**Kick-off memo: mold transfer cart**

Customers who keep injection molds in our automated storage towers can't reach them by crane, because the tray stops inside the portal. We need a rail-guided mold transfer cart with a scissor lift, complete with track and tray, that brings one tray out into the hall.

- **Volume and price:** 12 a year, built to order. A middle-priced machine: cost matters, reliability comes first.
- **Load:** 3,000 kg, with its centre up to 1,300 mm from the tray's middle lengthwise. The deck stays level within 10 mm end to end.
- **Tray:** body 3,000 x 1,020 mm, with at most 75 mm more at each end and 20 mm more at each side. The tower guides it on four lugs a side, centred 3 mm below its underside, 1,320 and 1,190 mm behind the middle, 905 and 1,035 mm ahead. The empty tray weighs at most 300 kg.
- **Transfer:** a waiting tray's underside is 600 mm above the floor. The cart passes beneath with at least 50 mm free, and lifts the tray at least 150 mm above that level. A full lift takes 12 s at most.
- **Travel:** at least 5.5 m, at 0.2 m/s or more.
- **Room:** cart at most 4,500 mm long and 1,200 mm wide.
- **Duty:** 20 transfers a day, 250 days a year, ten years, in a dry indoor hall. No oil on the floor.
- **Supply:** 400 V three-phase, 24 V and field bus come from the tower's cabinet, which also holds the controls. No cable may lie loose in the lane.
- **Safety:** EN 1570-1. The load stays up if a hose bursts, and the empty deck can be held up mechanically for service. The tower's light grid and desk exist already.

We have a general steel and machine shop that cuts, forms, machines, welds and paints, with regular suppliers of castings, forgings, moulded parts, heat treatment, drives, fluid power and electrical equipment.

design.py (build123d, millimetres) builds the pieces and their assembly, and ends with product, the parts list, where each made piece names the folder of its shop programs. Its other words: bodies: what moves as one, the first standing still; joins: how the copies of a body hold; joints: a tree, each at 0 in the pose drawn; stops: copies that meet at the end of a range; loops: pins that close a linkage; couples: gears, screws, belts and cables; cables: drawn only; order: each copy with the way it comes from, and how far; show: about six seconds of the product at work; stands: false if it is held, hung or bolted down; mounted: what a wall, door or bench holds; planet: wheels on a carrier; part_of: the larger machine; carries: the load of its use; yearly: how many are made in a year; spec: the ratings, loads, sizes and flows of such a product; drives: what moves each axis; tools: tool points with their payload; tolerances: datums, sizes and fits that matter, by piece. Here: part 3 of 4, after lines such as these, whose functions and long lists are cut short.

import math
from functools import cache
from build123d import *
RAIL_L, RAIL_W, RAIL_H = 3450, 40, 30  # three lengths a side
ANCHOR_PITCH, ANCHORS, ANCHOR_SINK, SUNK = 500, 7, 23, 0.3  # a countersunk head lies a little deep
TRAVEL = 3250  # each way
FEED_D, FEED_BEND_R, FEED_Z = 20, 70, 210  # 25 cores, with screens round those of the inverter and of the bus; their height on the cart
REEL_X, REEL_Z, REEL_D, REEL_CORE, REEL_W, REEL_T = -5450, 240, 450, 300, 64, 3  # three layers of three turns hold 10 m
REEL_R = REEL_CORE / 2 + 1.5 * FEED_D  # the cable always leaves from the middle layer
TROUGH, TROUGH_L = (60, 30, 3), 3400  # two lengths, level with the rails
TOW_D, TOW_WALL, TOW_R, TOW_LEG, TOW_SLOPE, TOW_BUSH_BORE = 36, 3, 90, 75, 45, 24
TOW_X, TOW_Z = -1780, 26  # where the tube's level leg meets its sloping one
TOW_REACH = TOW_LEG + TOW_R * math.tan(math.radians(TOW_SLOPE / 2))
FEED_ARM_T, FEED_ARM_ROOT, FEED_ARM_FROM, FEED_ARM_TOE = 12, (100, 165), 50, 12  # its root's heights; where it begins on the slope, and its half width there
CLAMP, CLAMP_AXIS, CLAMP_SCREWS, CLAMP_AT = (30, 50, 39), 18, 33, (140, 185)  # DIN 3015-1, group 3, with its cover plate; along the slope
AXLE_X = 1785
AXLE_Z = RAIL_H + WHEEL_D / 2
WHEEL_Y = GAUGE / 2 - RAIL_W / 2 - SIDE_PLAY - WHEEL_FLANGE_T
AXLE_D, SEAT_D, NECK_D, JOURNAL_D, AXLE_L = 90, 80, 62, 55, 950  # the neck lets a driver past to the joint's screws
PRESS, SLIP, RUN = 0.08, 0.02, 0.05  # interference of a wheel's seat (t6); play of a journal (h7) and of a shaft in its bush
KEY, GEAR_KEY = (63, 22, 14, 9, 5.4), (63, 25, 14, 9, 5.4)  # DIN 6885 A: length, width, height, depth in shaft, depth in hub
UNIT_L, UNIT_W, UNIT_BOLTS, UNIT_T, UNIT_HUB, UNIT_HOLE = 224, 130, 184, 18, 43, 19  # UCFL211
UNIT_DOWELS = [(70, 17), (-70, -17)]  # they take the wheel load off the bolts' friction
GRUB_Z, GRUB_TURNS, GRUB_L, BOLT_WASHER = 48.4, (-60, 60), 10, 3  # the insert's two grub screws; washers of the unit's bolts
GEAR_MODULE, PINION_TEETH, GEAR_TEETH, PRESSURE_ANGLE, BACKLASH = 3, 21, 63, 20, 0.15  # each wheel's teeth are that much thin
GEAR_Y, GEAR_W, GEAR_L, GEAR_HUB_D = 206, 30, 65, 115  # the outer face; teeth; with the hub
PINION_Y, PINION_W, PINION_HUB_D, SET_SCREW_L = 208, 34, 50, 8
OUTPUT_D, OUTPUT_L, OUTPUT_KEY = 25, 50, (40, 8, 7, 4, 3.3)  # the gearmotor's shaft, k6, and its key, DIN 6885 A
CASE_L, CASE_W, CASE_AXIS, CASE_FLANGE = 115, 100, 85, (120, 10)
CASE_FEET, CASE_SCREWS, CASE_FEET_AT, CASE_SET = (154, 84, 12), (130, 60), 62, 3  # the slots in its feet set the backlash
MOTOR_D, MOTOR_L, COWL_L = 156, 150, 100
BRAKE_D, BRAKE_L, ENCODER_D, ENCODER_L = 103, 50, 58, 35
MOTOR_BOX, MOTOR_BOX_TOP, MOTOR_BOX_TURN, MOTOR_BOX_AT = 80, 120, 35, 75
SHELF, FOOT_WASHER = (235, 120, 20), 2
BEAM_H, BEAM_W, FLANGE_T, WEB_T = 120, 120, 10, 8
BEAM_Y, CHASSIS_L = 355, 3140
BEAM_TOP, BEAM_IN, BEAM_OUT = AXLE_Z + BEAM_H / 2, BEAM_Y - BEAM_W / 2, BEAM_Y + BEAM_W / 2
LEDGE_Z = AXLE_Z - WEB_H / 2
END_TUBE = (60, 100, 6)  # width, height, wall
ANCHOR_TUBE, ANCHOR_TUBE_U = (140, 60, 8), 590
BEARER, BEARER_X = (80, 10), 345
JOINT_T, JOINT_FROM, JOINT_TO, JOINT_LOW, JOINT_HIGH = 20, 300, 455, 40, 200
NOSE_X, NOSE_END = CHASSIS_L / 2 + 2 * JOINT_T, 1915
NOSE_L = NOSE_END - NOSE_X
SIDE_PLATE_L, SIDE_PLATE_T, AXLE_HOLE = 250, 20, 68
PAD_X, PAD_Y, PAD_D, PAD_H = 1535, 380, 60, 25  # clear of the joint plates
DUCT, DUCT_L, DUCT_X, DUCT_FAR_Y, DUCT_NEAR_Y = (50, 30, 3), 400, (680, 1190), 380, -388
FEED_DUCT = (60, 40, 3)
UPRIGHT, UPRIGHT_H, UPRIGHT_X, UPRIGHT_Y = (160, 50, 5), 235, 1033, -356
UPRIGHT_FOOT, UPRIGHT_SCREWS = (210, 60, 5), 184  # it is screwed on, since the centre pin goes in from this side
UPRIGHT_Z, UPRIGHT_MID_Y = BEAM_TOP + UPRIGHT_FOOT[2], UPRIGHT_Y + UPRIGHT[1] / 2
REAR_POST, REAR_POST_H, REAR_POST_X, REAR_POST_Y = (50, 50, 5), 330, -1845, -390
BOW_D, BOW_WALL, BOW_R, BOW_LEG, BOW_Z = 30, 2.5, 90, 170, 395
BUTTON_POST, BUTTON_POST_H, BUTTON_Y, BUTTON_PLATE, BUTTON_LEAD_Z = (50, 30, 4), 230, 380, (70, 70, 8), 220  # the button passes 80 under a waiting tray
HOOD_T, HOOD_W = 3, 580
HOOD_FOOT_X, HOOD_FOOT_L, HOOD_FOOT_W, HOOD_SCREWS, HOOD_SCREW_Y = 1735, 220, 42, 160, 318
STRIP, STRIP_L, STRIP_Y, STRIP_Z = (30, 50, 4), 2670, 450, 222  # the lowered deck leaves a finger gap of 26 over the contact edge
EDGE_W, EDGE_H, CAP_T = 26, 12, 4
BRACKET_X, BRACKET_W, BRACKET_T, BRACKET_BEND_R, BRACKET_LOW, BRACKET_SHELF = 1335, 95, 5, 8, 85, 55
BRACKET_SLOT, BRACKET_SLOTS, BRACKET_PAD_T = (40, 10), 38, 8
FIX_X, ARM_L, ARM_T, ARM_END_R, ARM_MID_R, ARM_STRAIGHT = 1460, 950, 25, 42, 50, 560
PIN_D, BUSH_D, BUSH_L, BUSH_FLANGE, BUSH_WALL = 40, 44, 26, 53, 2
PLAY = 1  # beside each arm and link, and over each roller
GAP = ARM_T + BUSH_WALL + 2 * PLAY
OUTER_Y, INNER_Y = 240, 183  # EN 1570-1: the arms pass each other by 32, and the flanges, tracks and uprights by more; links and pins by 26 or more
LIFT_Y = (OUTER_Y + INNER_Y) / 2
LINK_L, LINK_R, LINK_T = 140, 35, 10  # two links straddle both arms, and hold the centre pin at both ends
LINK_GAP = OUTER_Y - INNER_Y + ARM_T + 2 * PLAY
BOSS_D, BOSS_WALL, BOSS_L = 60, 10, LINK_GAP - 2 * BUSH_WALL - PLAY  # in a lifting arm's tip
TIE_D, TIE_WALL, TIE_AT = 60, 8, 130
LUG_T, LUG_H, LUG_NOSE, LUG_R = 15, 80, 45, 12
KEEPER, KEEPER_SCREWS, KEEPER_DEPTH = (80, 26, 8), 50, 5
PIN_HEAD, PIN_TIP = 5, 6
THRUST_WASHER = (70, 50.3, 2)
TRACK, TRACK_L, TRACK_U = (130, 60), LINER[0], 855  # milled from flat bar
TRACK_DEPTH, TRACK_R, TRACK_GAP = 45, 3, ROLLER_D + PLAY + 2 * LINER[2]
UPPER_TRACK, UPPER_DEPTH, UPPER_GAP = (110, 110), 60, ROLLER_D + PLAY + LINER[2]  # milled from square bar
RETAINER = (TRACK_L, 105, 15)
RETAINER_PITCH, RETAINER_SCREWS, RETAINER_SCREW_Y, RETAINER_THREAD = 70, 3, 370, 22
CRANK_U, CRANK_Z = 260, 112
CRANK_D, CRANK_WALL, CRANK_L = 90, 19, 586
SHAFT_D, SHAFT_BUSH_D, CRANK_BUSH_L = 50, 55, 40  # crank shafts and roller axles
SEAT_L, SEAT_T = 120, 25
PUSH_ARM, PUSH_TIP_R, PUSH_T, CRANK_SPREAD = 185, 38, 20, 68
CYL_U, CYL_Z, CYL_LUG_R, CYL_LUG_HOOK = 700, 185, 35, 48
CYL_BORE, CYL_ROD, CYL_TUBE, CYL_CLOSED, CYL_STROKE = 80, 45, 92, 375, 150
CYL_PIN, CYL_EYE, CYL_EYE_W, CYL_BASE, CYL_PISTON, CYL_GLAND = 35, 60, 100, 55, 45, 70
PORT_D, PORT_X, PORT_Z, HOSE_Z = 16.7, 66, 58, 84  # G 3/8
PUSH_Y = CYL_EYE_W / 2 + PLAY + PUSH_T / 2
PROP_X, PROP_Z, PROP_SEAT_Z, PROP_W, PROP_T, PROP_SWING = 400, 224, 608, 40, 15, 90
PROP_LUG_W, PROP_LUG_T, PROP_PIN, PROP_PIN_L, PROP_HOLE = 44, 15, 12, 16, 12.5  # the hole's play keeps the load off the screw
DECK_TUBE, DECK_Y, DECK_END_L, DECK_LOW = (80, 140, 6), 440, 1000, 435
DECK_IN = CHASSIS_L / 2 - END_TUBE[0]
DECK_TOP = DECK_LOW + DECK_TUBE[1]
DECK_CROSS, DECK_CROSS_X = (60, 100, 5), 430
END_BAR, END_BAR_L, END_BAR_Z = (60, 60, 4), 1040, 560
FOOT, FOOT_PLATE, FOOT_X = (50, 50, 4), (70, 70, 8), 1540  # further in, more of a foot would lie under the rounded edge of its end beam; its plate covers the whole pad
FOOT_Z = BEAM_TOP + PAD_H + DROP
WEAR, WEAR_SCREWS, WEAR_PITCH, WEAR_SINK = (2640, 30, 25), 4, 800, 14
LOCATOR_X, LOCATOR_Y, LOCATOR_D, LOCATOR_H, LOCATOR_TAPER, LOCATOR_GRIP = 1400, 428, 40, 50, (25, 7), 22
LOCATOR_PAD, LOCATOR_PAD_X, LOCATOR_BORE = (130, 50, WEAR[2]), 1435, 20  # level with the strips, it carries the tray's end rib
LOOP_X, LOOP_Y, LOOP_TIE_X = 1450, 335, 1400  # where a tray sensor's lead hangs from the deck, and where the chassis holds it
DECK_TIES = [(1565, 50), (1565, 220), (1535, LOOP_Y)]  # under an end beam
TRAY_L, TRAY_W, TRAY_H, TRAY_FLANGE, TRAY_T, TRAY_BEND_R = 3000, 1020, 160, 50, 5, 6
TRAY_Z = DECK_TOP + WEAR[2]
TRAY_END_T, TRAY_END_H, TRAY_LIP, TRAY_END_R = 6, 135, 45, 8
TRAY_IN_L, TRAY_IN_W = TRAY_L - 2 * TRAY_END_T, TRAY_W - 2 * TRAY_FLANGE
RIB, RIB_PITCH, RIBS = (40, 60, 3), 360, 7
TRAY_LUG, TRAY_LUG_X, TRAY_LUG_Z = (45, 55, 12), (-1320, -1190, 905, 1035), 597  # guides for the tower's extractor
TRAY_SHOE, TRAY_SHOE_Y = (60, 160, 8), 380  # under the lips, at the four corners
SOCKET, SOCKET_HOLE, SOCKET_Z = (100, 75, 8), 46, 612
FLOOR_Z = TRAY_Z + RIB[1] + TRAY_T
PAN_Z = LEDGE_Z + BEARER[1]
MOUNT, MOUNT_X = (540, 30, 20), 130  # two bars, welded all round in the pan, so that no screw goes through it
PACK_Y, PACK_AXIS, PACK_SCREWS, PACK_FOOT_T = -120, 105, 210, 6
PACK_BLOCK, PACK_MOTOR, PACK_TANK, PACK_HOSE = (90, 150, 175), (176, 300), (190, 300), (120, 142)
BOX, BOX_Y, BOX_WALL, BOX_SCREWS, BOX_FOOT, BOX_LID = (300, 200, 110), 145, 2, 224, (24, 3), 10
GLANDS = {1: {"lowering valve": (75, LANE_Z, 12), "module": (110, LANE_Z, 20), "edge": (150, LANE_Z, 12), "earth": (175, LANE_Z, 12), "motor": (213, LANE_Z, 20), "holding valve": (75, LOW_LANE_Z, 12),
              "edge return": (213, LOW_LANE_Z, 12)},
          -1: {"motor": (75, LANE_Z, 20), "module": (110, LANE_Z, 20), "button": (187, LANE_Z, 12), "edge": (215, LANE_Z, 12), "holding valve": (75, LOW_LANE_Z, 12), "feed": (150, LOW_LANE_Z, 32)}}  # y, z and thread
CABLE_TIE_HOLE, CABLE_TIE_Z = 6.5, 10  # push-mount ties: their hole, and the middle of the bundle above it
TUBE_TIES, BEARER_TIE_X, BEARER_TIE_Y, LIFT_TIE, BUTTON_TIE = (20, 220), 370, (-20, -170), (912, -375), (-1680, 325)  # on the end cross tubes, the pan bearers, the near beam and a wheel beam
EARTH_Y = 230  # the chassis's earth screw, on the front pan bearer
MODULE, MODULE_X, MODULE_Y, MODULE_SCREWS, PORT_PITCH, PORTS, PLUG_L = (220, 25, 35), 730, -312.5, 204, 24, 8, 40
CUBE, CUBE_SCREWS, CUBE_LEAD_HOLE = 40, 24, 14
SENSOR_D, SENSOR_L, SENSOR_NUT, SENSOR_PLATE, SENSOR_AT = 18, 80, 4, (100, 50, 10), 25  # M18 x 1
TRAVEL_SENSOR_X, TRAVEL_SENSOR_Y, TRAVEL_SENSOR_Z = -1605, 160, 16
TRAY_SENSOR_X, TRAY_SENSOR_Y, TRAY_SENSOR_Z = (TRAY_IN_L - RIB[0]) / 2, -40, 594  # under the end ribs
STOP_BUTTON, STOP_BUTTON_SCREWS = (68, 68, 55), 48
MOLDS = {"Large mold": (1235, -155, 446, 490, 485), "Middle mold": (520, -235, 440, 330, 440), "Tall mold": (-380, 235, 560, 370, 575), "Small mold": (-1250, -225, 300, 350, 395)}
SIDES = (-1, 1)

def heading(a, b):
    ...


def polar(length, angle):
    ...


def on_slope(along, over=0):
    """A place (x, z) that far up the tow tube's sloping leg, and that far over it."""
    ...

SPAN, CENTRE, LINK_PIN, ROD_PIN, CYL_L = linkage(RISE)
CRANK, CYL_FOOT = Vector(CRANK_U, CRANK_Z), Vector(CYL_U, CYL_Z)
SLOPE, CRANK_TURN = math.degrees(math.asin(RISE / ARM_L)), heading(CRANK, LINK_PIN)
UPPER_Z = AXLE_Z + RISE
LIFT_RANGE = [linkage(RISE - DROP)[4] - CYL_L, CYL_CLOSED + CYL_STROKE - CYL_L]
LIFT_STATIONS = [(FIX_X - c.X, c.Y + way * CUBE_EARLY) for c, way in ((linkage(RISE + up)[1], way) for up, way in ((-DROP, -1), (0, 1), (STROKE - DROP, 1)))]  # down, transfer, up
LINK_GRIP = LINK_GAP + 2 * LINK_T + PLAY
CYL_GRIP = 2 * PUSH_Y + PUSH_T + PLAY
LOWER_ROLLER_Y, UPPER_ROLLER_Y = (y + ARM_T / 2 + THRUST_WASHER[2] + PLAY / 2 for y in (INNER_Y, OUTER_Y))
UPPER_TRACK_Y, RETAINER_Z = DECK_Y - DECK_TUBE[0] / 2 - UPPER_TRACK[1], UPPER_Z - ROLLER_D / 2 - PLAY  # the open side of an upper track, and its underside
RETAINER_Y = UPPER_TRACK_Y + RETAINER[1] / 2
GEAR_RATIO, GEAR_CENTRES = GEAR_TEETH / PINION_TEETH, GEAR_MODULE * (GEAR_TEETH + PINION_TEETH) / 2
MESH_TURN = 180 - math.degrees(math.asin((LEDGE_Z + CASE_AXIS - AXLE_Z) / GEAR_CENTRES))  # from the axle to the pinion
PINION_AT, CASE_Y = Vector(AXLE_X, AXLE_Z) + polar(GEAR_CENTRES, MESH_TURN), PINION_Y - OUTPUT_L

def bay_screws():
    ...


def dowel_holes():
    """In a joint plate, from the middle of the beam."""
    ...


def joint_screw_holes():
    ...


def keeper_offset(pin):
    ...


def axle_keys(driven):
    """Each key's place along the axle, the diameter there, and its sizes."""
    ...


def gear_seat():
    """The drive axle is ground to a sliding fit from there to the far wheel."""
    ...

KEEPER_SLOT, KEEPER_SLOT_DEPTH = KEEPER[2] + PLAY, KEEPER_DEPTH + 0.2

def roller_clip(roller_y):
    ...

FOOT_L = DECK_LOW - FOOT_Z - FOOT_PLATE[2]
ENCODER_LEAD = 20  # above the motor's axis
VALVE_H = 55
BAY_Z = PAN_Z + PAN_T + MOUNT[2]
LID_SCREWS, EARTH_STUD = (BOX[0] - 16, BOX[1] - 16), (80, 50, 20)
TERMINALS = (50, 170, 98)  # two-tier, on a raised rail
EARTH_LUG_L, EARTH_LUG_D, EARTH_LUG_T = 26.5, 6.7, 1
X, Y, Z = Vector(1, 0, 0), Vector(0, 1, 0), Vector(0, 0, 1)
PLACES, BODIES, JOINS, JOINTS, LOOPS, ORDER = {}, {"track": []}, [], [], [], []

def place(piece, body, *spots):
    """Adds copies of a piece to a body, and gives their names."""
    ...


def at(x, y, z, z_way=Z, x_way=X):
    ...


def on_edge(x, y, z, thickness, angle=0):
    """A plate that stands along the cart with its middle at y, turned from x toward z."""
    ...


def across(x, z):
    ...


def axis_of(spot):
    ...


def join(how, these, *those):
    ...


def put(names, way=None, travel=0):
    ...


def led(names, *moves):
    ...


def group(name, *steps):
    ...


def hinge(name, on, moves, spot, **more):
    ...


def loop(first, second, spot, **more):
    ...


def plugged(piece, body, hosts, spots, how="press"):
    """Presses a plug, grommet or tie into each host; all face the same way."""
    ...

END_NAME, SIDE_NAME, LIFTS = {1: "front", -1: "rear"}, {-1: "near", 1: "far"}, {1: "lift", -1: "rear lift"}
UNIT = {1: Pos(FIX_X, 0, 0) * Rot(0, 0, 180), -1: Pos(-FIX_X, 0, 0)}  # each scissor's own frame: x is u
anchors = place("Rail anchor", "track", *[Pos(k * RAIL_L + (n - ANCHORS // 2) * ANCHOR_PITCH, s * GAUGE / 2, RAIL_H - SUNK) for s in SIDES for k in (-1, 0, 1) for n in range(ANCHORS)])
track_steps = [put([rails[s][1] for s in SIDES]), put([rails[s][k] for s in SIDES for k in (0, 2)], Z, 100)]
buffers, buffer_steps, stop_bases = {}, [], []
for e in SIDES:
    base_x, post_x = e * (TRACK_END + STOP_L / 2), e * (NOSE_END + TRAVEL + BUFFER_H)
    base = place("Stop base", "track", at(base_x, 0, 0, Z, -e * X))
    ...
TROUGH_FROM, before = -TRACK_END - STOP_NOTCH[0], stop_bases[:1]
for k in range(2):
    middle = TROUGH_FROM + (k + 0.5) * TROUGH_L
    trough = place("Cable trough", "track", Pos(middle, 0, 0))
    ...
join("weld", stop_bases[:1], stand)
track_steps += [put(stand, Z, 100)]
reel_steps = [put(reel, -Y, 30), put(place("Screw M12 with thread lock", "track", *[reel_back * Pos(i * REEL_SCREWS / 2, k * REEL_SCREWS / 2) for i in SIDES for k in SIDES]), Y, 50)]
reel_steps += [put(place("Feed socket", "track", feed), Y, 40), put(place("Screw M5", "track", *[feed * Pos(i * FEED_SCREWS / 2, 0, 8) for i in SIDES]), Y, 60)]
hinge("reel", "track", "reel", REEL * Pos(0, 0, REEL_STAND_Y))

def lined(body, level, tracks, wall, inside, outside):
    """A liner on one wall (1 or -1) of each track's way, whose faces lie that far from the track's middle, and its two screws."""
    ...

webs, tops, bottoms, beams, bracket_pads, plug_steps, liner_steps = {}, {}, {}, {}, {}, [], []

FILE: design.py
for s in SIDES:
    bottoms[s] = place("Bottom flange", "chassis", Pos(0, s * BEAM_Y, LEDGE_Z - FLANGE_T / 2))
    webs[s] = place("Far web" if s > 0 else "Near web", "chassis", on_edge(0, s * BEAM_Y, AXLE_Z, WEB_T))
    tops[s] = place("Top flange", "chassis", at(0, s * BEAM_Y, BEAM_TOP - FLANGE_T / 2, Z, s * X))
    seats = place("Crank seat", "chassis", *[on_edge(e * (FIX_X - CRANK_U), s * (BEAM_IN + SEAT_T / 2), CRANK_Z, SEAT_T) for e in SIDES])
    track_spots = [at(e * (FIX_X - TRACK_U), s * (BEAM_IN - TRACK[1]), AXLE_Z - PLAY / 2, -s * Y, s * X) for e in SIDES]
    tracks = place("Lower track", "chassis", *track_spots)
    liner_steps += [step for k in SIDES for step in lined("chassis", "Lower", track_spots, k, TRACK_GAP / 2, TRACK[0] / 2)]
    bracket_pads[s] = place("Bracket pad", "chassis", *[on_edge(e * BRACKET_X, s * (BEAM_OUT - BRACKET_PAD_T / 2), AXLE_Z, BRACKET_PAD_T) for e in SIDES])
    on_top = place("Prop lug", "chassis", on_edge(s * PROP_X, s * (BEAM_Y - (PROP_PIN_L + PROP_LUG_T) / 2), PROP_Z, PROP_LUG_T))
    for e in SIDES:
        duct, bush, size = ("Feed duct", "Feed duct bush", FEED_DUCT) if e < 0 < s else ("Cable duct", "Duct bush", DUCT)
        duct_spots = [Pos(e * x, DUCT_FAR_Y if s > 0 else DUCT_NEAR_Y, BEAM_TOP + size[1] / 2) for x in DUCT_X[s < 0 :]]
        ducts = place(duct, "chassis", *duct_spots)
        plug_steps += [plugged(bush, "chassis", ducts, [spot * at(i * DUCT_L / 2, 0, 0, i * X, Y) for spot in duct_spots]) for i in SIDES]
        on_top += ducts
    join("weld", bottoms[s] + tops[s], webs[s], seats, tracks, bracket_pads[s])
    join("weld", tops[s], on_top)
    beams[s] = group(f"{SIDE_NAME[s]} beam", put(bottoms[s]), put(webs[s], Z, 150), put(tops[s], Z, 100), put(seats + tracks, -s * Y, 100), put(bracket_pads[s], s * Y, 60), put(on_top, Z, 100))


def lug_pair(arm_y, flange):
    """Where the two lugs of an arm stand; its bush's flange faces outward (1) or inward (-1)."""
    return [arm_y + flange * BUSH_WALL / 2 + i * (GAP + LUG_T) / 2 for i in SIDES]


# Cross members
TOW = on_edge(TOW_X, 0, TOW_Z, 0)
cross_tubes, cross_groups, end_tubes = [], [], {}
for e in SIDES:
    end_tubes[e] = place("End cross tube", "chassis", across(e * (DECK_IN + END_TUBE[0] / 2), AXLE_Z))
    lugs = place("Pivot lug", "chassis", *[UNIT[e] * on_edge(0, s * y, AXLE_Z, LUG_T) for s in SIDES for y in lug_pair(OUTER_Y, -1)])
    if e > 0:
        extra = place("Motor shelf", "chassis", Pos(DECK_IN + SHELF[0] / 2, CASE_Y - CASE_FEET_AT, LEDGE_Z - SHELF[2] / 2))
    else:
        extra = place("Sensor plate", "chassis", *[Pos(TRAVEL_SENSOR_X, s * TRAVEL_SENSOR_Y, LEDGE_Z - SENSOR_PLATE[2] / 2) for s in SIDES])
        extra += place("Feed arm", "chassis", on_edge(0, -CLAMP_AXIS - FEED_ARM_T / 2, 0, FEED_ARM_T))
        tow_tube = place("Tow tube", "chassis", TOW)
        join("weld", tow_tube, extra[-1:])
    anchor_tube = place("Anchor tube", "chassis", UNIT[e] * across(ANCHOR_TUBE_U, LEDGE_Z + ANCHOR_TUBE[1] / 2))
    cylinder_lugs = place("Cylinder lug", "chassis", *[UNIT[e] * on_edge(CYL_U, s * PUSH_Y, CYL_Z, PUSH_T) for s in SIDES])
    join("weld", end_tubes[e], lugs, extra)
    join("weld", anchor_tube, cylinder_lugs)
    cross_tubes += end_tubes[e] + anchor_tube
    cross_groups += [group(f"{END_NAME[e]} cross member", put(end_tubes[e]), put(lugs, -e * X, 120), put(extra, e * X, 120), *[put(tow_tube, Y, 60)] * (e < 0))]
    cross_groups += [group(f"{END_NAME[e]} cylinder anchor", put(anchor_tube), put(cylinder_lugs, Z, 120))]
bearers = place("Pan bearer", "chassis", *[at(e * BEARER_X, 0, LEDGE_Z + BEARER[1] / 2, e * Z, Y) for e in SIDES])
pan = place("Drip pan", "chassis", Pos(0, 0, PAN_Z))
mounts = place("Mounting bar", "chassis", *[across(e * MOUNT_X, BAY_Z - MOUNT[2] / 2) for e in SIDES])
join("weld", pan, bearers, mounts)
join("weld", cross_tubes + bearers, bottoms[-1], bottoms[1])
join("weld", cross_tubes, webs[-1], webs[1])


def joint_place(e, s, x):
    """A joint plate from x outward, with its wide side away from the rails."""
    return at(e * (x + JOINT_T / 2) - s * JOINT_T / 2, s * BEAM_Y, AXLE_Z, s * X, s * Y)


joint_plates = {}
frame_steps = [put(beams[-1]), *[put(g, Y, 150) for g in cross_groups], put(bearers, Y, 150), put(beams[1], Y, 150), put(pan, Z, 200), put(mounts, Z, 200)]
for e in SIDES:
    plates = place("Chassis joint plate", "chassis", *[joint_place(e, s, CHASSIS_L / 2) for s in SIDES])
    for s, plate in zip(SIDES, plates):
        join("weld", [plate], bottoms[s], tops[s], webs[s])
        joint_plates[e, s] = [plate]
    frame_steps += [put(plates, e * X, 60)]
frame = group("chassis frame", *frame_steps)

# Wheel modules
wheels, nose_webs, module_steps = {}, {}, []
BUTTON = Pos(REAR_POST_X, BUTTON_Y, BEAM_TOP + BUTTON_POST_H + BUTTON_PLATE[2])
for e in SIDES:
    body, x = ("drive axle" if e > 0 else "idle axle"), e * AXLE_X
    axle = place(body.capitalize(), body, at(x, 0, AXLE_Z, Y, Z))
    keys = place("Parallel key", body, *[at(x, y, AXLE_Z + d / 2 - KEY[3], Z, Y) for y, d, _ in axle_keys(False)])
    wheels[e] = place("Wheel", body, *[at(x, s * WHEEL_Y, AXLE_Z, s * Y, Z) for s in SIDES])
    join("press", axle, wheels[e])
    steps = [put(axle)]
    if e > 0:
        gear_spot = at(x, GEAR_Y, AXLE_Z, -Y, Z)
        gear_key = place("Gear key", body, at(x, GEAR_Y - GEAR_L / 2, AXLE_Z + AXLE_D / 2 - GEAR_KEY[3], Z, Y))
        axle_gear = place("Axle gear", body, gear_spot)
        set_screw = gear_spot * at(0, gear_seat()[0] + SET_SCREW_L, (GEAR_W + GEAR_L) / 2, Y)
        steps += [put(gear_key, Z, 30), put(axle_gear, Y, 350), put(place("Set screw", body, set_screw), axis_of(set_screw), 30)]
    steps += [put(keys, Z, 30), *[put([wheel], s * Y, 280) for s, wheel in zip(SIDES, wheels[e])]]
    screw_steps, dowels, bearing_dowel_steps = [], [], []
    for s in SIDES:
        middle = e * (NOSE_X + NOSE_L / 2)
        low = place("Wheel beam flange", "chassis", at(middle, s * BEAM_Y, LEDGE_Z - FLANGE_T / 2, s * Z))
        high = place("Hood flange" if e > 0 else "Wheel beam flange", "chassis", at(middle, s * BEAM_Y, BEAM_TOP - FLANGE_T / 2, s * Z))
        nose_webs[e, s] = web = place("Wheel beam web", "chassis", on_edge(x, s * BEAM_Y, AXLE_Z, WEB_T, 90 - 90 * e))
        side = place("Bearing plate", "chassis", at(x, s * (BEAM_OUT - SIDE_PLATE_T), AXLE_Z, s * Y, e * X))
        plate = place("Wheel beam joint plate", "chassis", joint_place(e, s, CHASSIS_L / 2 + JOINT_T))
        join("weld", low + high, web, side, plate)
        join("weld", web, plate)
        welding = [put(low), put(web, Z, 120), put(high, Z, 60), put(plate, -e * X, 60), put(side, s * Y, 60)]
        if e < 0 and s < 0:
            post = place("Rear post", "chassis", at(REAR_POST_X, REAR_POST_Y, BEAM_TOP + REAR_POST_H / 2, Y, Z))
            bow = place("Cable bow", "chassis", on_edge(REAR_POST_X - REAR_POST[0] / 2, REAR_POST_Y, BOW_Z, 0, 180))
            join("weld", post, high, bow)
            welding += [put(post, Z, 60), put(bow, -X, 60)]
            plug_steps += [plugged("Rear post plug", "chassis", post, [Pos(REAR_POST_X, REAR_POST_Y, BEAM_TOP + REAR_POST_H)])]
        if e < 0 < s:
            button_post = place("Button post", "chassis", at(REAR_POST_X, BUTTON_Y, BEAM_TOP + BUTTON_POST_H / 2, X, Z))
            button_plate = place("Button plate", "chassis", BUTTON * Pos(0, 0, -BUTTON_PLATE[2]))
            join("weld", button_post, high, button_plate)
            button_ties = [(high[0], Pos(*BUTTON_TIE, BEAM_TOP))]
            welding += [put(button_post, Z, 60), put(button_plate, Z, 30)]
        pins = place("Dowel pin", "chassis", *[joint_place(e, s, CHASSIS_L / 2) * Pos(*hole, min(e * s, 0) * JOINT_T) for hole in dowel_holes()])
        join("press", pins, joint_plates[e, s], plate)
        dowels += pins
        seat = at(x, s * BEAM_OUT, AXLE_Z, s * Y, -s * X)
        bearing = place("Bearing housing", "chassis", seat) + place("Bearing outer ring", "chassis", seat) + place("Bearing inner ring", body, seat)
        washers = place("Washer M16", "chassis", *[seat * Pos(i * UNIT_BOLTS / 2, 0, UNIT_T) for i in SIDES])
        bolts = place("Bearing bolt with thread lock", "chassis", *[seat * Pos(i * UNIT_BOLTS / 2, 0, UNIT_T + BOLT_WASHER) for i in SIDES])
        unit_dowels = place("Dowel pin", "chassis", *[seat * Pos(*hole, -SIDE_PLATE_T) for hole in UNIT_DOWELS])
        join("press", unit_dowels, side, bearing[:1])
        bearing_dowel_steps += [put(unit_dowels, s * Y, 50)]
        grubs = [seat * Rot(0, 0, turn) * at((JOURNAL_D - SLIP) / 2 + GRUB_L, 0, GRUB_Z, X, Z) for turn in GRUB_TURNS]
        for i in SIDES:  # the screws come in from either side of the web
            screws = place("Screw M12 with thread lock", "chassis", *[at(e * NOSE_X, s * BEAM_Y + y, AXLE_Z + z, e * X, Z) for y, z in joint_screw_holes() if i * y > 0])
            screw_steps += [led(screws, 38 * e * X, 60 * i * Y)]
        steps += [put(group(f"{END_NAME[e]} {SIDE_NAME[s]} wheel beam", *welding), s * Y, 200), put(bearing, s * Y, 70), put(washers, s * Y, 30), put(bolts, s * Y, 50)]
        steps += [put(place("Bearing grub screw", body, grub), axis_of(grub), 15) for grub in grubs]
    module_steps += [put(group(f"{END_NAME[e]} wheel module", *steps), e * X, 300), *screw_steps, put(dowels, -e * X, 60), *bearing_dowel_steps]
    hinge(body, "chassis", body, Pos(x, 0, AXLE_Z))

# The gearmotor lifts out with its pinion, once the hood and its four screws are off
GEAR = Pos(PINION_AT.X, CASE_Y, PINION_AT.Y) * Rot(90, 0, 0)
MOTOR = GEAR * Pos(0, 0, CASE_L)
OUTPUT = GEAR * Rot(0, 0, MESH_TURN + GEAR_RATIO * (MESH_TURN - 90))  # a gap of the pinion faces a tooth of the gear
gearmotor = place("Gear case", "chassis", GEAR) + place("Gear output shaft", "pinion", OUTPUT) + place("Travel motor", "chassis", MOTOR)
gearmotor += place("Travel brake", "chassis", MOTOR * Pos(0, 0, MOTOR_L)) + place("Travel encoder", "chassis", MOTOR * Pos(0, 0, MOTOR_L + BRAKE_L))
gearmotor += place("Motor cowl", "chassis", MOTOR * Pos(0, 0, MOTOR_L))
pinion = place("Drive pinion", "pinion", OUTPUT * Pos(0, 0, -OUTPUT_L))

key_spot, set_screw = OUTPUT * at(OUTPUT_D / 2 - OUTPUT_KEY[3], 0, -OUTPUT_L / 2, X, Z), OUTPUT * at(0, OUTPUT_D / 2 + SET_SCREW_L, (PINION_W - OUTPUT_L) / 2, Y)
drive = group("travel drive", put(gearmotor), put(place("Pinion key", "pinion", key_spot), axis_of(key_spot), 15), put(pinion, Y, 60), put(place("Set screw", "pinion", set_screw), axis_of(set_screw), 30))
foot_spots = [Pos(PINION_AT.X + i * CASE_SCREWS[0] / 2, CASE_Y - CASE_FEET_AT + k * CASE_SCREWS[1] / 2, LEDGE_Z + CASE_FEET[2]) for i in SIDES for k in SIDES]
out_of_mesh = polar(2.5 * GEAR_MODULE, MESH_TURN)
gear_steps = [put(frame), *module_steps, *plug_steps, led(drive, (out_of_mesh.X, 0, out_of_mesh.Y), 250 * Z), put(place("Washer M10", "chassis", *foot_spots), Z, 160)]
gear_steps += [put(place("Screw M10 with thread lock", "chassis", *[spot * Pos(0, 0, FOOT_WASHER) for spot in foot_spots]), Z, 180)]
hinge("pinion", "chassis", "pinion", GEAR)

# Scissors, cranks and cylinders
lift_steps, deck_pin_steps, barrels, rods = [], [], {}, {}


def kept(unit, body, z, arm_y, flange):
    """The two fixed pins of a pair of arms, each with its keeper on the inner lug."""
    face, steps = lug_pair(arm_y, flange)[0] - LUG_T / 2, []
    for s in SIDES:
        way = (unit * Pos(0, s, 0)).position - unit.position
        pin = place("Pivot pin", body, unit * at(0, s * (face - KEEPER_SLOT - PIN_TIP + PLAY / 2), z, s * Y, Z))
        keeper = unit * at(0, s * face, z + keeper_offset(PIN_D), -s * Y)
        screws = place("Screw M8 with thread lock", body, *[keeper * Pos(i * KEEPER_SCREWS / 2, 0, KEEPER[2]) for i in SIDES])
        steps += [put(pin, -way, 90), led(place("Keeper plate", body, keeper), (KEEPER_DEPTH + 2) * Z, -30 * way), put(screws, -way, 30)]
    return steps


def pinned(piece, clip, body, spot, grip):
    """A headed pin and its circlip."""
    return [put(place(piece, body, spot), -axis_of(spot), grip + 20), put(place(clip, body, spot * Pos(0, 0, grip + 0.05)), axis_of(spot), 18)]


def arm_pair(e, body, tie, y, flange, angle):
    """Two arms on their tie tube, with six bushes; the angle leads from the fixed pin to the roller."""
    unit, along = UNIT[e], polar(1, angle)
    arms = place("Scissor arm", body, *[unit * on_edge(CENTRE.X, s * y, CENTRE.Y, ARM_T, angle) for s in SIDES])
    tie_at = CENTRE - along * (ARM_L / 2 - TIE_AT)
    tube = place(tie, body, unit * across(tie_at.X, tie_at.Y))
    join("weld", tube, arms)
    steps = [put(tube), *[put([arm], -e * s * Y, 60) for s, arm in zip(SIDES, arms)]]
    for s, arm in zip(SIDES, arms):
        fixed, roller = (CENTRE + along * (k * ARM_L / 2) for k in SIDES)
        bushes = place("Pivot bush", body, *[unit * at(p.X, s * (y + flange * ARM_T / 2), p.Y, s * flange * Y) for p in (fixed, CENTRE)])
        bushes += place("Roller axle bush", body, unit * at(roller.X, s * (y - ARM_T / 2), roller.Y, s * Y))
        join("press", [arm], bushes)  # wrapped bushes are sold oversize for an H7 seat, and drawn as fitted
        steps += [put(bushes, -e * s * flange * Y, 40)]
    return steps


def roller_set(e, body, piece, z, roller_y):
    unit = UNIT[e]
    steps = [put(place(piece, body, unit * at(SPAN, 0, z, Y)), Y, 760)]
    for s in SIDES:
        steps += [put(place("Thrust washer", body, unit * at(SPAN, s * (roller_y - THRUST_WASHER[2] - PLAY / 4), z, s * Y)), -e * s * Y, 90)]
        steps += [put(place("Roller", body, unit * at(SPAN, s * roller_y, z, s * Y)), -e * s * Y, 90)]
        steps += [put(place("Circlip 50", body, unit * at(SPAN, s * (roller_clip(roller_y) + 0.05), z, s * Y)), -e * s * Y, 15)]
    return steps


for e in (1, -1):
    unit, end = UNIT[e], END_NAME[e]
    crank, outer, inner, barrel, rod, lower, upper = (f"{end} {part}" for part in ("crank", "outer arms", "inner arms", "barrel", "rod", "lower rollers", "upper rollers"))

    tube = place("Crank tube", crank, unit * at(CRANK_U, 0, CRANK_Z, Y))
    push_arms = place("Cylinder arm", crank, *[unit * on_edge(CRANK_U, s * PUSH_Y, CRANK_Z, PUSH_T, CRANK_TURN + CRANK_SPREAD) for s in SIDES])
    lift_arms = place("Lifting arm", crank, *[unit * on_edge(CRANK_U, s * LIFT_Y, CRANK_Z, ARM_T, CRANK_TURN) for s in SIDES])
    tube_bushes = place("Crank bush", crank, *[unit * at(CRANK_U, s * CRANK_L / 2, CRANK_Z, -s * Y) for s in SIDES])
    bosses = place("Link boss", crank, *[unit * at(LINK_PIN.X, s * LIFT_Y, LINK_PIN.Y, Y) for s in SIDES])
    join("weld", tube, push_arms, lift_arms)
    join("press", tube, tube_bushes)
    JOINS += [[arm, boss, "weld"] for arm, boss in zip(lift_arms, bosses)]
    steps = [put([pair[k]], -e * s * Y, 280) for pair in (push_arms, lift_arms, bosses, tube_bushes) for k, s in enumerate(SIDES)]
    middle = (LINK_PIN + CENTRE) / 2
    for s, boss in zip(SIDES, bosses):
        for i, name in zip(SIDES, ("inner", "outer")):
            link, y = f"{end} {SIDE_NAME[-e * s]} {name} link", s * (LIFT_Y + i * (LINK_GAP + LINK_T) / 2)
            bush = place("Pivot bush", crank, unit * at(LINK_PIN.X, s * (LIFT_Y + i * BOSS_L / 2), LINK_PIN.Y, s * i * Y))
            join("press", [boss], bush)
            steps += [put(bush, -e * s * i * Y, 40), put(place("Lifting link", link, unit * on_edge(middle.X, y, middle.Y, LINK_T, heading(LINK_PIN, CENTRE))), -e * s * i * Y, 30)]
            hinge(link, crank, link, unit * Pos(LINK_PIN.X, y, LINK_PIN.Y))
            loop(link, outer, unit * Pos(CENTRE.X, y, CENTRE.Y))
        steps += pinned("Link pin", "Circlip 40", crank, unit * at(LINK_PIN.X, s * (LIFT_Y + LINK_GRIP / 2), LINK_PIN.Y, -s * Y), LINK_GRIP)
    shaft_x, web_face = e * (FIX_X - CRANK_U), BEAM_Y + WEB_T / 2
    keeper = at(shaft_x, web_face, CRANK_Z + keeper_offset(SHAFT_D), Y)
    lift_steps += [put(group(crank, put(tube), *steps), Z, 400), put(place("Crank shaft", "chassis", at(shaft_x, web_face + KEEPER_SLOT + PIN_TIP - PLAY / 2, CRANK_Z, -Y, Z)), Y, 760)]
    lift_steps += [led(place("Keeper plate", "chassis", keeper), (KEEPER_DEPTH + 2) * Z, 80 * Y)]
    lift_steps += [put(place("Screw M8 with thread lock", "chassis", *[keeper * Pos(i * KEEPER_SCREWS / 2, 0, KEEPER[2]) for i in SIDES]), Y, 70)]

    aim = polar(1, heading(CYL_FOOT, ROD_PIN))
    barrels[e] = cylinder = unit * at(CYL_U, 0, CYL_Z, Vector(aim.Y, 0, -aim.X), Vector(aim.X, 0, aim.Y))
    rods[e] = place("Cylinder barrel", barrel, cylinder) + place("Cylinder rod", rod, cylinder * Pos(CYL_L - CYL_CLOSED, 0, 0))
    valve = place("Holding valve", barrel, cylinder * Pos(PORT_X, 0, PORT_Z))
    lift_steps += [put(rods[e], Z, 300), put(valve, axis_of(cylinder), 40)]
    lift_steps += pinned("Cylinder pin", "Circlip 35", "chassis", unit * at(CYL_U, -CYL_GRIP / 2, CYL_Z, Y), CYL_GRIP)
    lift_steps += pinned("Cylinder pin", "Circlip 35", crank, unit * at(ROD_PIN.X, -CYL_GRIP / 2, ROD_PIN.Y, Y), CYL_GRIP)

    lift_steps += [put(group(outer, *arm_pair(e, outer, "Outer tie", OUTER_Y, -1, SLOPE)), Z, 500), *kept(unit, "chassis", AXLE_Z, OUTER_Y, -1)]
    steps = arm_pair(e, inner, "Inner tie", INNER_Y, 1, -SLOPE) + roller_set(e, lower, "Lower roller axle", AXLE_Z, LOWER_ROLLER_Y)
    lift_steps += [led(group(inner, *steps), -e * (TRACK_U + TRACK_L / 2 + ARM_END_R + 10 - SPAN) * X, 600 * Z)]
    for s in SIDES:
        lift_steps += [put(place("Arm spacer", outer, unit * at(CENTRE.X, s * LIFT_Y, CENTRE.Y, Y)), Z, 300)]
        lift_steps += pinned("Centre pin", "Circlip 40", outer, unit * at(CENTRE.X, s * (LIFT_Y + LINK_GRIP / 2), CENTRE.Y, -s * Y), LINK_GRIP)
    lift_steps += roller_set(e, upper, "Upper roller axle", UPPER_Z, UPPER_ROLLER_Y)
    deck_pin_steps += kept(unit, "deck", UPPER_Z, INNER_Y, 1)

    hinge(crank, "chassis", crank, unit * Pos(CRANK_U, 0, CRANK_Z))
    hinge(barrel, "chassis", barrel, cylinder)
    JOINTS.append({"name": LIFTS[e], "type": "slide", "on": barrel, "moves": rod, "at": list((cylinder * Pos(CYL_CLOSED - CYL_GLAND, 0, 0)).position),
                   "axis": list((cylinder * Pos(1, 0, 0)).position - cylinder.position), "range": LIFT_RANGE})
    loop(rod, crank, unit * Pos(ROD_PIN.X, 0, ROD_PIN.Y))
    hinge(outer, "chassis", outer, unit * Pos(0, 0, AXLE_Z))
    hinge(inner, outer, inner, unit * Pos(CENTRE.X, 0, CENTRE.Y))
    hinge(lower, inner, lower, unit * Pos(SPAN, 0, AXLE_Z))
    hinge(upper, outer, upper, unit * Pos(SPAN, 0, UPPER_Z))
    loop("chassis", lower, unit * Pos(SPAN, 0, AXLE_Z), type="slot", along=[1, 0, 0])
    loop("deck", upper, unit * Pos(SPAN, 0, UPPER_Z), type="slot", along=[1, 0, 0])
hinge("deck", "front inner arms", "deck", Pos(FIX_X, 0, UPPER_Z))
loop("rear inner arms", "deck", Pos(-FIX_X, 0, UPPER_Z))


def upper_track_spot(e, s):
    return at(e * (FIX_X - TRACK_U), s * UPPER_TRACK_Y, RETAINER_Z + UPPER_TRACK[0] / 2, -s * Y, s * X)


# Deck
DECK_Z = DECK_LOW + DECK_TUBE[1] / 2
deck_sides = place("Deck side beam", "deck", *[Pos(0, s * DECK_Y, DECK_Z) for s in SIDES])
deck_cross = place("Deck cross tube", "deck", *[across(e * DECK_CROSS_X, DECK_TOP - DECK_CROSS[1] / 2) for e in SIDES])
join("weld", deck_cross, deck_sides)
deck_steps, feet, end_beams, end_bars, corner_pads = [put(deck_sides), put(deck_cross, Z, 150)], [], [], [], {}
for e in SIDES:
    end_beam = place("Deck end beam", "deck", at(e * (DECK_IN + DECK_TUBE[0] / 2), 0, DECK_Z, Z, e * Y))
    bar = place("Deck end bar", "deck", across(e * (DECK_IN + DECK_TUBE[0] + END_BAR[0] / 2), END_BAR_Z))
    lugs = place("Pivot lug", "deck", *[UNIT[e] * on_edge(0, s * y, UPPER_Z, LUG_T) for s in SIDES for y in lug_pair(INNER_Y, 1)])
    legs = place("Deck foot", "deck", *[at(e * FOOT_X, s * PAD_Y, DECK_LOW - FOOT_L / 2, e * X, Z) for s in SIDES])
    soles = place("Foot plate", "deck", *[Pos(e * FOOT_X, s * PAD_Y, FOOT_Z + FOOT_PLATE[2] / 2) for s in SIDES])
    tracks = place("Upper track", "deck", *[upper_track_spot(e, s) for s in SIDES])
    pads = place("Locator pad", "deck", *[at(e * LOCATOR_X, s * LOCATOR_Y, DECK_TOP + LOCATOR_PAD[2] / 2, Z, e * X) for s in SIDES])
    plate = place("Sensor plate", "deck", at(e * TRAY_SENSOR_X, e * TRAY_SENSOR_Y, DECK_TOP + SENSOR_PLATE[2] / 2, Z, e * X))
    join("weld", end_beam, deck_sides, bar, lugs, legs, plate)
    JOINS += [[a, b, "weld"] for a, b in [*zip(legs, soles), *zip(deck_sides, tracks), *zip(deck_sides, pads)]]
    deck_steps += [put(end_beam, e * X, 100), put(bar, e * X, 80), put(lugs, -e * X, 120), put(legs, -Z, 100), put(soles, -Z, 40), put(tracks + pads + plate, Z, 80)]
    feet, end_beams, end_bars, corner_pads[e] = feet + soles, end_beams + end_beam, end_bars + bar, pads
for s in SIDES:
    deck_steps += lined("deck", "Upper", [upper_track_spot(e, s) for e in SIDES], 1, UPPER_GAP - UPPER_TRACK[0] / 2, UPPER_TRACK[0] / 2)
    deck_steps += [plugged("Deck corner cap", "deck", end_beams, [at(e * (DECK_IN + DECK_TUBE[0] / 2), s * DECK_END_L / 2, DECK_Z, s * Y) for e in SIDES])]
    deck_steps += [plugged("End bar plug", "deck", end_bars, [at(e * (DECK_IN + DECK_TUBE[0] + END_BAR[0] / 2), s * END_BAR_L / 2, END_BAR_Z, s * Y) for e in SIDES])]
deck_ties = [(beam, at(e * x, e * y, DECK_LOW, -Z, X if y == LOOP_Y else Y)) for e, beam in zip(SIDES, end_beams) for x, y in DECK_TIES]
deck_steps += [plugged("Tube cable tie", "deck", *zip(*deck_ties), how="snap")]
wear_strips = place("Bearing strip", "deck", *[Pos(0, s * DECK_Y, DECK_TOP + WEAR[2] / 2) for s in SIDES])
wear_screws = place("Strip screw", "deck", *[Pos((k - (WEAR_SCREWS - 1) / 2) * WEAR_PITCH, s * DECK_Y, TRAY_Z - SUNK) for s in SIDES for k in range(WEAR_SCREWS)])
locator_spots = [Pos(e * LOCATOR_X, s * LOCATOR_Y, DECK_TOP + LOCATOR_PAD[2]) for e in SIDES for s in SIDES]
deck_steps += [put(wear_strips, Z, 50), put(wear_screws, Z, 50), put(place("Tray locator", "deck", *locator_spots), Z, 80)]
deck_steps += [put(place("Screw M12 with thread lock", "deck", *[spot * Pos(0, 0, LOCATOR_GRIP) for spot in locator_spots]), Z, 80)]
deck_steps += [put(place("Proximity sensor", "deck", *[at(e * TRAY_SENSOR_X, e * TRAY_SENSOR_Y, TRAY_SENSOR_Z, -Z) for e in SIDES]), Z, 100)]
deck_steps += [put(place("Sensor nut", "deck", *[at(e * TRAY_SENSOR_X, e * TRAY_SENSOR_Y, DECK_TOP + SENSOR_PLATE[2] * (k > 0), k * Z) for e in SIDES]), k * Z, 80) for k in SIDES]
deck = group("deck", *deck_steps)
retainer_xs, retainer_steps = [e * (FIX_X - TRACK_U) + (k - (RETAINER_SCREWS - 1) / 2) * RETAINER_PITCH for e in SIDES for k in range(RETAINER_SCREWS)], []
for s in SIDES:
    retainers = place("Roller retainer", "deck", *[at(e * (FIX_X - TRACK_U), s * RETAINER_Y, RETAINER_Z - RETAINER[2], Z, s * X) for e in SIDES])
    screws = place("Screw M10 with thread lock", "deck", *[at(x, s * RETAINER_SCREW_Y, RETAINER_Z - RETAINER[2], -Z) for x in retainer_xs])
    retainer_steps += [led(retainers, -15 * Z, s * 200 * Y), led(screws, -40 * Z, s * 200 * Y)]

# Tray and its load
rib_xs = [(k - RIBS // 2) * RIB_PITCH for k in range(RIBS)] + [e * (TRAY_IN_L - RIB[0]) / 2 for e in SIDES]
tray_floor = place("Tray floor", "deck", Pos(0, 0, FLOOR_Z - TRAY_T))
ribs = place("Tray rib", "deck", *[across(x, TRAY_Z + RIB[1] / 2) for x in rib_xs])
tray_sides = place("Tray side", "deck", *[at(0, s * TRAY_IN_W / 2, TRAY_Z, Z, s * X) for s in SIDES])
tray_ends = place("Tray end", "deck", *[at(e * TRAY_IN_L / 2, 0, TRAY_Z + TRAY_H - TRAY_END_H, Z, -e * Y) for e in SIDES])
join("weld", tray_sides, tray_floor, ribs, tray_ends)
join("weld", tray_floor, ribs, tray_ends)
tray_steps = [put(tray_floor), put(ribs, -Z, 80)] + [put([side], s * Y, 80) for s, side in zip(SIDES, tray_sides)] + [put([end], e * X, 80) for e, end in zip(SIDES, tray_ends)]
for s, side in zip(SIDES, tray_sides):
    lugs = place("Tray lug", "deck", *[on_edge(x, s * (TRAY_W + TRAY_LUG[2]) / 2, TRAY_LUG_Z, TRAY_LUG[2]) for x in TRAY_LUG_X])
    sockets = place("Tray socket", "deck", *[at(e * LOCATOR_X, s * LOCATOR_Y, SOCKET_Z + SOCKET[2] * (e * s < 0), e * s * Z, e * X) for e in SIDES])
    lug_ribs = place("Tray lug rib", "deck", *[at(x, s * (TRAY_IN_W / 2 + TRAY_T), TRAY_Z + TRAY_T, s * X, s * Y) for x in TRAY_LUG_X])
    shoes = place("Tray shoe", "deck", *[Pos(e * (TRAY_IN_L + TRAY_SHOE[0]) / 2, s * TRAY_SHOE_Y, TRAY_Z) for e in SIDES])
    join("weld", [side], lugs, lug_ribs, sockets)
    JOINS += [[a, b, "weld"] for a, b in [*zip(sockets, ribs[-2:]), *zip(shoes, ribs[-2:]), *zip(lugs, lug_ribs)]]
    tray_steps += [put(lug_ribs, s * Y, 70), put(lugs, s * Y, 40), put(sockets + shoes, -Z, 60)]
tray = group("tray", *tray_steps)
join("rests", ribs[:RIBS], wear_strips)  # the tray only lies there, between its locators; the tower lifts it off
for e, rib in zip(SIDES, ribs[RIBS:]):
    join("rests", [rib], corner_pads[e])
molds = [place(name, "deck", Pos(x, y, FLOOR_Z))[0] for name, (x, y, *_) in MOLDS.items()]
join("rests", molds, tray_floor)

# Middle bay
PACK, CASE = Pos(0, PACK_Y, BAY_Z), Pos(0, BOX_Y, BAY_Z)
power_unit = [place(piece, "chassis", PACK)[0] for piece in ("Pump block", "Pump motor", "Oil tank", "Flow divider")] + place("Lowering valve", "chassis", PACK * Pos(0, 0, PACK_BLOCK[2]))
box = place("Terminal box", "chassis", CASE) + place("Terminal strip", "chassis", CASE * Pos(0, 0, BOX_WALL))
foot_screws = place("Screw M8 with thread lock", "chassis", *[Pos(e * MOUNT_X, y, BAY_Z + (PACK_FOOT_T if y < 0 else BOX_FOOT[1])) for e in SIDES for y in bay_screws()])
fit_steps = [put(power_unit, Z, 300), put(box, Z, 200), put(foot_screws, Z, 130)]
for e, row in GLANDS.items():
    spots = [({12: "Small gland", 20: "Large gland", 32: "Feed gland"}[d], at(e * BOX[0] / 2, y, z, e * X, Z)) for y, z, d in row.values()]
    fit_steps += [put([place(gland, "chassis", spot)[0] for gland, spot in spots], e * X, 30)]
    fit_steps += [put([place(f"{gland} nut", "chassis", spot * at(0, 0, -BOX_WALL, -Z))[0] for gland, spot in spots], -e * X, 20)]
EARTH = at(BEARER_TIE_X, EARTH_Y, PAN_Z, Z, -Y)
fit_steps += [put(place("Earth lug", "chassis", EARTH), Z, 30), put(place("Earth screw", "chassis", EARTH * Pos(0, 0, EARTH_LUG_T)), Z, 30)]
fit_steps += [put(place("Box lid", "chassis", CASE * Pos(0, 0, BOX[2])), Z, 60)]
fit_steps += [put(place("Screw M5", "chassis", *[CASE * Pos(e * LID_SCREWS[0] / 2, s * LID_SCREWS[1] / 2, BOX[2] + BOX_LID) for e in SIDES for s in SIDES]), Z, 30)]

# Pads, props, sensors and stop button
PORT_Y, PLUG_Z, CUBE_Y = MODULE_Y - MODULE[1] / 2, BEAM_TOP + MODULE[2] / 2, UPRIGHT_Y + UPRIGHT[2] + CUBE / 2
PORT_XS = [MODULE_X + (k - (PORTS - 1) / 2) * PORT_PITCH for k in range(PORTS)]
rest_pads = place("Rest pad", "chassis", *[Pos(e * PAD_X, s * PAD_Y, BEAM_TOP) for e in SIDES for s in SIDES])
BUS_IN, LIFT_PORTS, TRAY_PORT, TRAVEL_PORTS, BUS_OUT = 0, (1, 2, 3), 4, (5, 6), 7
in_ports = {"Bus plug": [(-1, BUS_IN), (1, BUS_IN), (1, BUS_OUT)], "Socket cap": [(-1, BUS_OUT), *[(1, k) for k in TRAVEL_PORTS]],
            "Sensor plug": [(e, k) for e in SIDES for k in (*LIFT_PORTS, TRAY_PORT)] + [(-1, k) for k in TRAVEL_PORTS]}
clamp_spots = [TOW * Rot(0, 0, TOW_SLOPE) * at(along, 0, CLAMP_AXIS, -Z) for along in CLAMP_AT]
clamps = place("Feed clamp", "chassis", *clamp_spots)
early_steps = [
    put(rest_pads, Z, 40),
    *liner_steps,
    *[plugged("Tow tube bush", "chassis", tow_tube, [TOW * Rot(0, 0, turn) * at(TOW_REACH, 0, 0, X, Y)]) for turn in (180, TOW_SLOPE)],
    put(place("Input module", "chassis", *[Pos(e * MODULE_X, MODULE_Y, BEAM_TOP) for e in SIDES]), Z, 60),
    put(place("Module screw", "chassis", *[Pos(e * MODULE_X + i * MODULE_SCREWS / 2, MODULE_Y, BEAM_TOP + MODULE[2]) for e in SIDES for i in SIDES]), Z, 60),
    *[put(place(piece, "chassis", *[at(e * PORT_XS[k], PORT_Y, PLUG_Z, -Y) for e, k in ports]), -Y, 30) for piece, ports in in_ports.items()],
    plugged("Grommet", "chassis", button_post, [at(REAR_POST_X + BUTTON_POST[1] / 2, BUTTON_Y, BUTTON_LEAD_Z, X, Z)]),
    put(place("Stop button box", "chassis", BUTTON) + place("Stop button head", "chassis", BUTTON * Pos(0, 0, STOP_BUTTON[2])), Z, 40),
    put(place("Screw M5", "chassis", *[BUTTON * at(i * STOP_BUTTON_SCREWS / 2, 0, -BUTTON_PLATE[2], -Z) for i in SIDES]), -Z, 30),
    put(clamps, Y, 40),
    put(place("Clamp screw", "chassis", *[spot * Pos(0, i * CLAMP_SCREWS / 2, CLAMP[2]) for spot in clamp_spots for i in SIDES]), Y, 60),
    put(place("Proximity sensor", "chassis", *[Pos(TRAVEL_SENSOR_X, s * TRAVEL_SENSOR_Y, TRAVEL_SENSOR_Z) for s in SIDES]), Z, 200),
    *[put(place("Sensor nut", "chassis", *[at(TRAVEL_SENSOR_X, s * TRAVEL_SENSOR_Y, LEDGE_Z - SENSOR_PLATE[2] * (k < 0), k * Z) for s in SIDES]), k * Z, 120) for k in SIDES],
]
for e in SIDES:
    sole, cube_spots = Pos(e * UPRIGHT_X, UPRIGHT_MID_Y, BEAM_TOP), [at(e * x, UPRIGHT_Y + UPRIGHT[2], z, Y) for x, z in LIFT_STATIONS]
    foot = place("Upright foot", "chassis", sole)
    channel = place(f"{END_NAME[e].title()} upright", "chassis", at(e * UPRIGHT_X, UPRIGHT_Y, UPRIGHT_Z + UPRIGHT_H / 2, Y, Z))
    join("weld", foot, channel)
    steps = [put(foot), put(channel, Z, 60), plugged("Grommet", "chassis", 3 * channel, [at(e * (UPRIGHT_X - UPRIGHT[0] / 2), CUBE_Y, z, -e * X, Z) for _, z in LIFT_STATIONS])]
    steps += [put(place("Lift sensor", "chassis", *cube_spots), Y, 60), put(place("Screw M5", "chassis", *[spot * at(i * CUBE_SCREWS / 2, 0, -UPRIGHT[2], -Z) for spot in cube_spots for i in SIDES]), -Y, 30)]
    fit_steps += [led(group(f"{END_NAME[e]} lift sensors", *steps), 35 * Z, -200 * Y)]
    fit_steps += [put(place("Screw M8 with thread lock", "chassis", *[sole * Pos(i * UPRIGHT_SCREWS / 2, 0, UPRIGHT_FOOT[2]) for i in SIDES]), Z, 60)]
props = {}
for s in SIDES:
    body, pivot = f"{SIDE_NAME[s]} prop", at(s * PROP_X, s * BEAM_Y, PROP_Z, s * Y, -s * X)
    props[s] = place("Service prop", body, pivot * Pos(0, 0, -PROP_T / 2))
    fit_steps += [put(props[s], Z, 80), put(place("Prop screw with thread lock", "chassis", pivot * Pos(0, 0, PROP_PIN_L / 2)), s * Y, 70)]
    hinge(body, "chassis", body, pivot, axis=[0, s, 0], range=[0, PROP_SWING], after={"lift": LIFT_RANGE[1]})

# Cable ties, in two rows on each end cross tube
CROSS_IN, CROSS_OUT = (DECK_IN + END_TUBE[0] / 2 + i * TUBE_TIES[0] / 2 for i in SIDES)
CROSS_TOP, TIE_Y = LEDGE_Z + END_TUBE[1], TUBE_TIES[1]
tube_ties = [(end_tubes[e][0], at(e * x, y, CROSS_TOP, Z, Y)) for e in SIDES for x, y in ((CROSS_IN, 0), (CROSS_IN, -TIE_Y), (CROSS_OUT, -TIE_Y))]
tube_ties += [(end_tubes[1][0], Pos(CROSS_OUT, TIE_Y, CROSS_TOP))]
feed_ties = [(end_tubes[-1][0], at(-CROSS_OUT, TIE_Y, CROSS_TOP, Z, Y))]
flange_ties = [(bearer, at(e * BEARER_TIE_X, y, PAN_Z, Z, Y)) for e, bearer in zip(SIDES, bearers) for y in BEARER_TIE_Y]
flange_ties += [(tops[-1][0], at(e * LIFT_TIE[0], LIFT_TIE[1], BEAM_TOP, Z, Y)) for e in SIDES]
flange_ties += [(tops[e][0], Pos(e * LOOP_TIE_X, e * LOOP_Y, BEAM_TOP)) for e in SIDES] + button_ties
fit_steps += [plugged(piece, "chassis", *zip(*ties), how="snap") for piece, ties in (("Tube cable tie", tube_ties), ("Feed cable tie", feed_ties), ("Flange cable tie", flange_ties))]

# Hood and side strips
skin = place("Hood skin", "chassis", on_edge(0, 0, 0, HOOD_W))
cheeks = [place(f"{SIDE_NAME[s].title()} cheek", "chassis", on_edge(0, s * HOOD_W / 2, 0, 0))[0] for s in SIDES]
join("weld", skin, cheeks)
hood_spots = [Pos(HOOD_FOOT_X + i * HOOD_SCREWS / 2, s * HOOD_SCREW_Y, BEAM_TOP + HOOD_T) for s in SIDES for i in SIDES]
cover_steps = [put(group("hood", put(skin), *[put([cheek], s * Y, 60) for s, cheek in zip(SIDES, cheeks)]), Z, 300)]
cover_steps += [put(place("Washer M8", "chassis", *hood_spots), Z, 30), put(place("Button screw with thread lock", "chassis", *[spot * Pos(0, 0, 1.6) for spot in hood_spots]), Z, 40)]
strip_steps = []
for s in SIDES:
    strip = place("Side strip", "chassis", Pos(0, s * STRIP_Y, STRIP_Z + STRIP[1] / 2))
    edge = place("Through contact edge" if s > 0 else "Contact edge", "chassis", Pos(0, s * STRIP_Y, STRIP_Z + STRIP[1]))
    plugs = [plugged("Strip plug", "chassis", strip, [at(e * STRIP_L / 2, s * STRIP_Y, STRIP_Z + STRIP[1] / 2, e * X, Y)]) for e in SIDES]
    brackets = place("Strip bracket", "chassis", *[at(e * BRACKET_X, s * BEAM_OUT, 0, Z, s * X) for e in SIDES])
    join("weld", strip, brackets)
    spots = [at(e * BRACKET_X + i * BRACKET_SLOTS / 2, s * (BEAM_OUT + BRACKET_T), AXLE_Z, s * Y) for e in SIDES for i in SIDES]
    join("glue", strip, edge)  # self-adhesive foot
    rail = group(f"{SIDE_NAME[s]} side strip", put(strip), put(brackets, -Z, 30), put(edge, Z, 30), *plugs)
    strip_steps += [put(rail, s * Y, 80), put(place("Washer M8", "chassis", *spots), s * Y, 60), put(place("Button screw with thread lock", "chassis", *[spot * Pos(0, 0, 1.6) for spot in spots]), s * Y, 60)]

cart = group("cart", *gear_steps, *early_steps, *lift_steps, *fit_steps, *cover_steps, put(deck, Z, 400), *deck_pin_steps, *retainer_steps, *strip_steps)
ORDER += [*track_steps, put(anchors, Z, 110), *buffer_steps, *reel_steps, put(cart, Z, 600), put(tray, Z, 250), put(molds, Z, 300)]
JOINTS.insert(0, {"name": "travel", "type": "slide", "on": "track", "moves": "chassis", "at": [0, 0, RAIL_H], "axis": [1, 0, 0], "range": [-TRAVEL, TRAVEL], "lifts_off": True})


def cable(d, *corners, bodies=("chassis",), finish="black rubber", radius=None):
    """A cable along straight runs with round bends; bodies: one for all corners, or one for each."""
    points, radius = [Vector(p) for p in corners], radius or 3.5 * d
    bodies = list(bodies) * (len(points) // len(bodies))
    ways = [(b - a).normalized() for a, b in zip(points, points[1:])]
    through = [[bodies[0], points[0], ways[0]]]
    for body, point, before, after in zip(bodies[1:], points[1:], ways, ways[1:]):
        back = radius * math.tan(math.radians(before.get_angle(after)) / 2)
        through += [[body, point - before * back, before], [body, point + after * back, after]]
    through += [[bodies[-1], points[-1], ways[-1]]]
    return {"d": d, "finish": finish, "through": [[body, list(point), list(way)] for body, point, way in through]}


def from_box(e, to, turn):
    """From the terminal strip out through a gland, to the first bend."""
    y, z, _ = GLANDS[e][to]
    return [(e * TERMINALS[0] / 2, y, z), (e * turn, y, z)]


def to_port(e, k):
    """The last bend of a lane on the near beam, and the end of its plug."""
    return [(e * PORT_XS[k], lane(k), PLUG_Z), (e * PORT_XS[k], PORT_Y - PLUG_L, PLUG_Z)]


def lane(k):
    return (-398, -413, -407, -401, -395, -389, -383, -387)[k]


CROSS_Z, BEARER_Z, FLANGE_Z = (top + CABLE_TIE_Z for top in (CROSS_TOP, PAN_Z, BEAM_TOP))  # of cables in their ties

motor_gland = (MOTOR * Rot(0, 0, MOTOR_BOX_TURN) * Pos(MOTOR_BOX_TOP - 15, 22, MOTOR_BOX_AT - MOTOR_BOX / 2)).position
encoder_lead = (MOTOR * Pos(-math.sqrt(ENCODER_D**2 / 4 - ENCODER_LEAD**2), ENCODER_LEAD, MOTOR_L + BRAKE_L + ENCODER_L / 2)).position
earth_lead = (EARTH * Pos(EARTH_LUG_L, 0, EARTH_LUG_D / 2)).position
PUMP_BOX = (-PACK_MOTOR[1] / 2 - 20, PACK_Y + MOTOR_BOX / 2, BAY_Z + PACK_AXIS + MOTOR_BOX_TOP - 10)
VALVE_Z, EDGE_Z = BAY_Z + PACK_BLOCK[2] + VALVE_H - 15, STRIP_Z + STRIP[1] + EDGE_H / 2
BAY_END, FEED_LANE, BUTTON_LANE = 465, DUCT_FAR_Y - 6, DUCT_FAR_Y + 18  # cables pass the raised prop's heel; two lanes in the feed ducts
GREEN_YELLOW, VIOLET = "green and yellow rubber", "#5b3a8c rubber"


def over_bearer(e, to, aside):
    """From the box, through the ties on a pan bearer, and up onto the near beam."""
    x, beam_x = e * (BEARER_TIE_X + aside), e * (BAY_END + aside)
    return [*from_box(e, to, abs(x)), (x, BEARER_TIE_Y[0] + 40, BEARER_Z), (x, BEARER_TIE_Y[1] - 35 + aside, BEARER_Z), (beam_x, -275 + aside, PLUG_Z)]


slope_top = on_slope((FEED_Z - TOW_Z) / math.sin(math.radians(TOW_SLOPE)))
feed_cable = cable(FEED_D, (TOW_X - TOW_REACH - CAP_T, 0, TOW_Z), (TOW_X, 0, TOW_Z), (slope_top.X, 0, FEED_Z), (-CROSS_OUT, TIE_Y - 70, FEED_Z), (-CROSS_OUT, TIE_Y + 30, FEED_Z), (-1452, FEED_LANE, FEED_Z),
                   (-380, FEED_LANE, FEED_Z), (-380, GLANDS[-1]["feed"][0], FEED_Z), *from_box(-1, "feed", 210)[::-1], radius=FEED_BEND_R)
feed_cable["through"][:0] = [["reel", [REEL_X, 0, REEL_Z - REEL_R], [1, 0, 0]], ["track", [TROUGH_FROM + 90, 0, TROUGH[2] + FEED_D / 2 + 1], [1, 0, 0]]]  # the reel takes up and pays out the whole travel
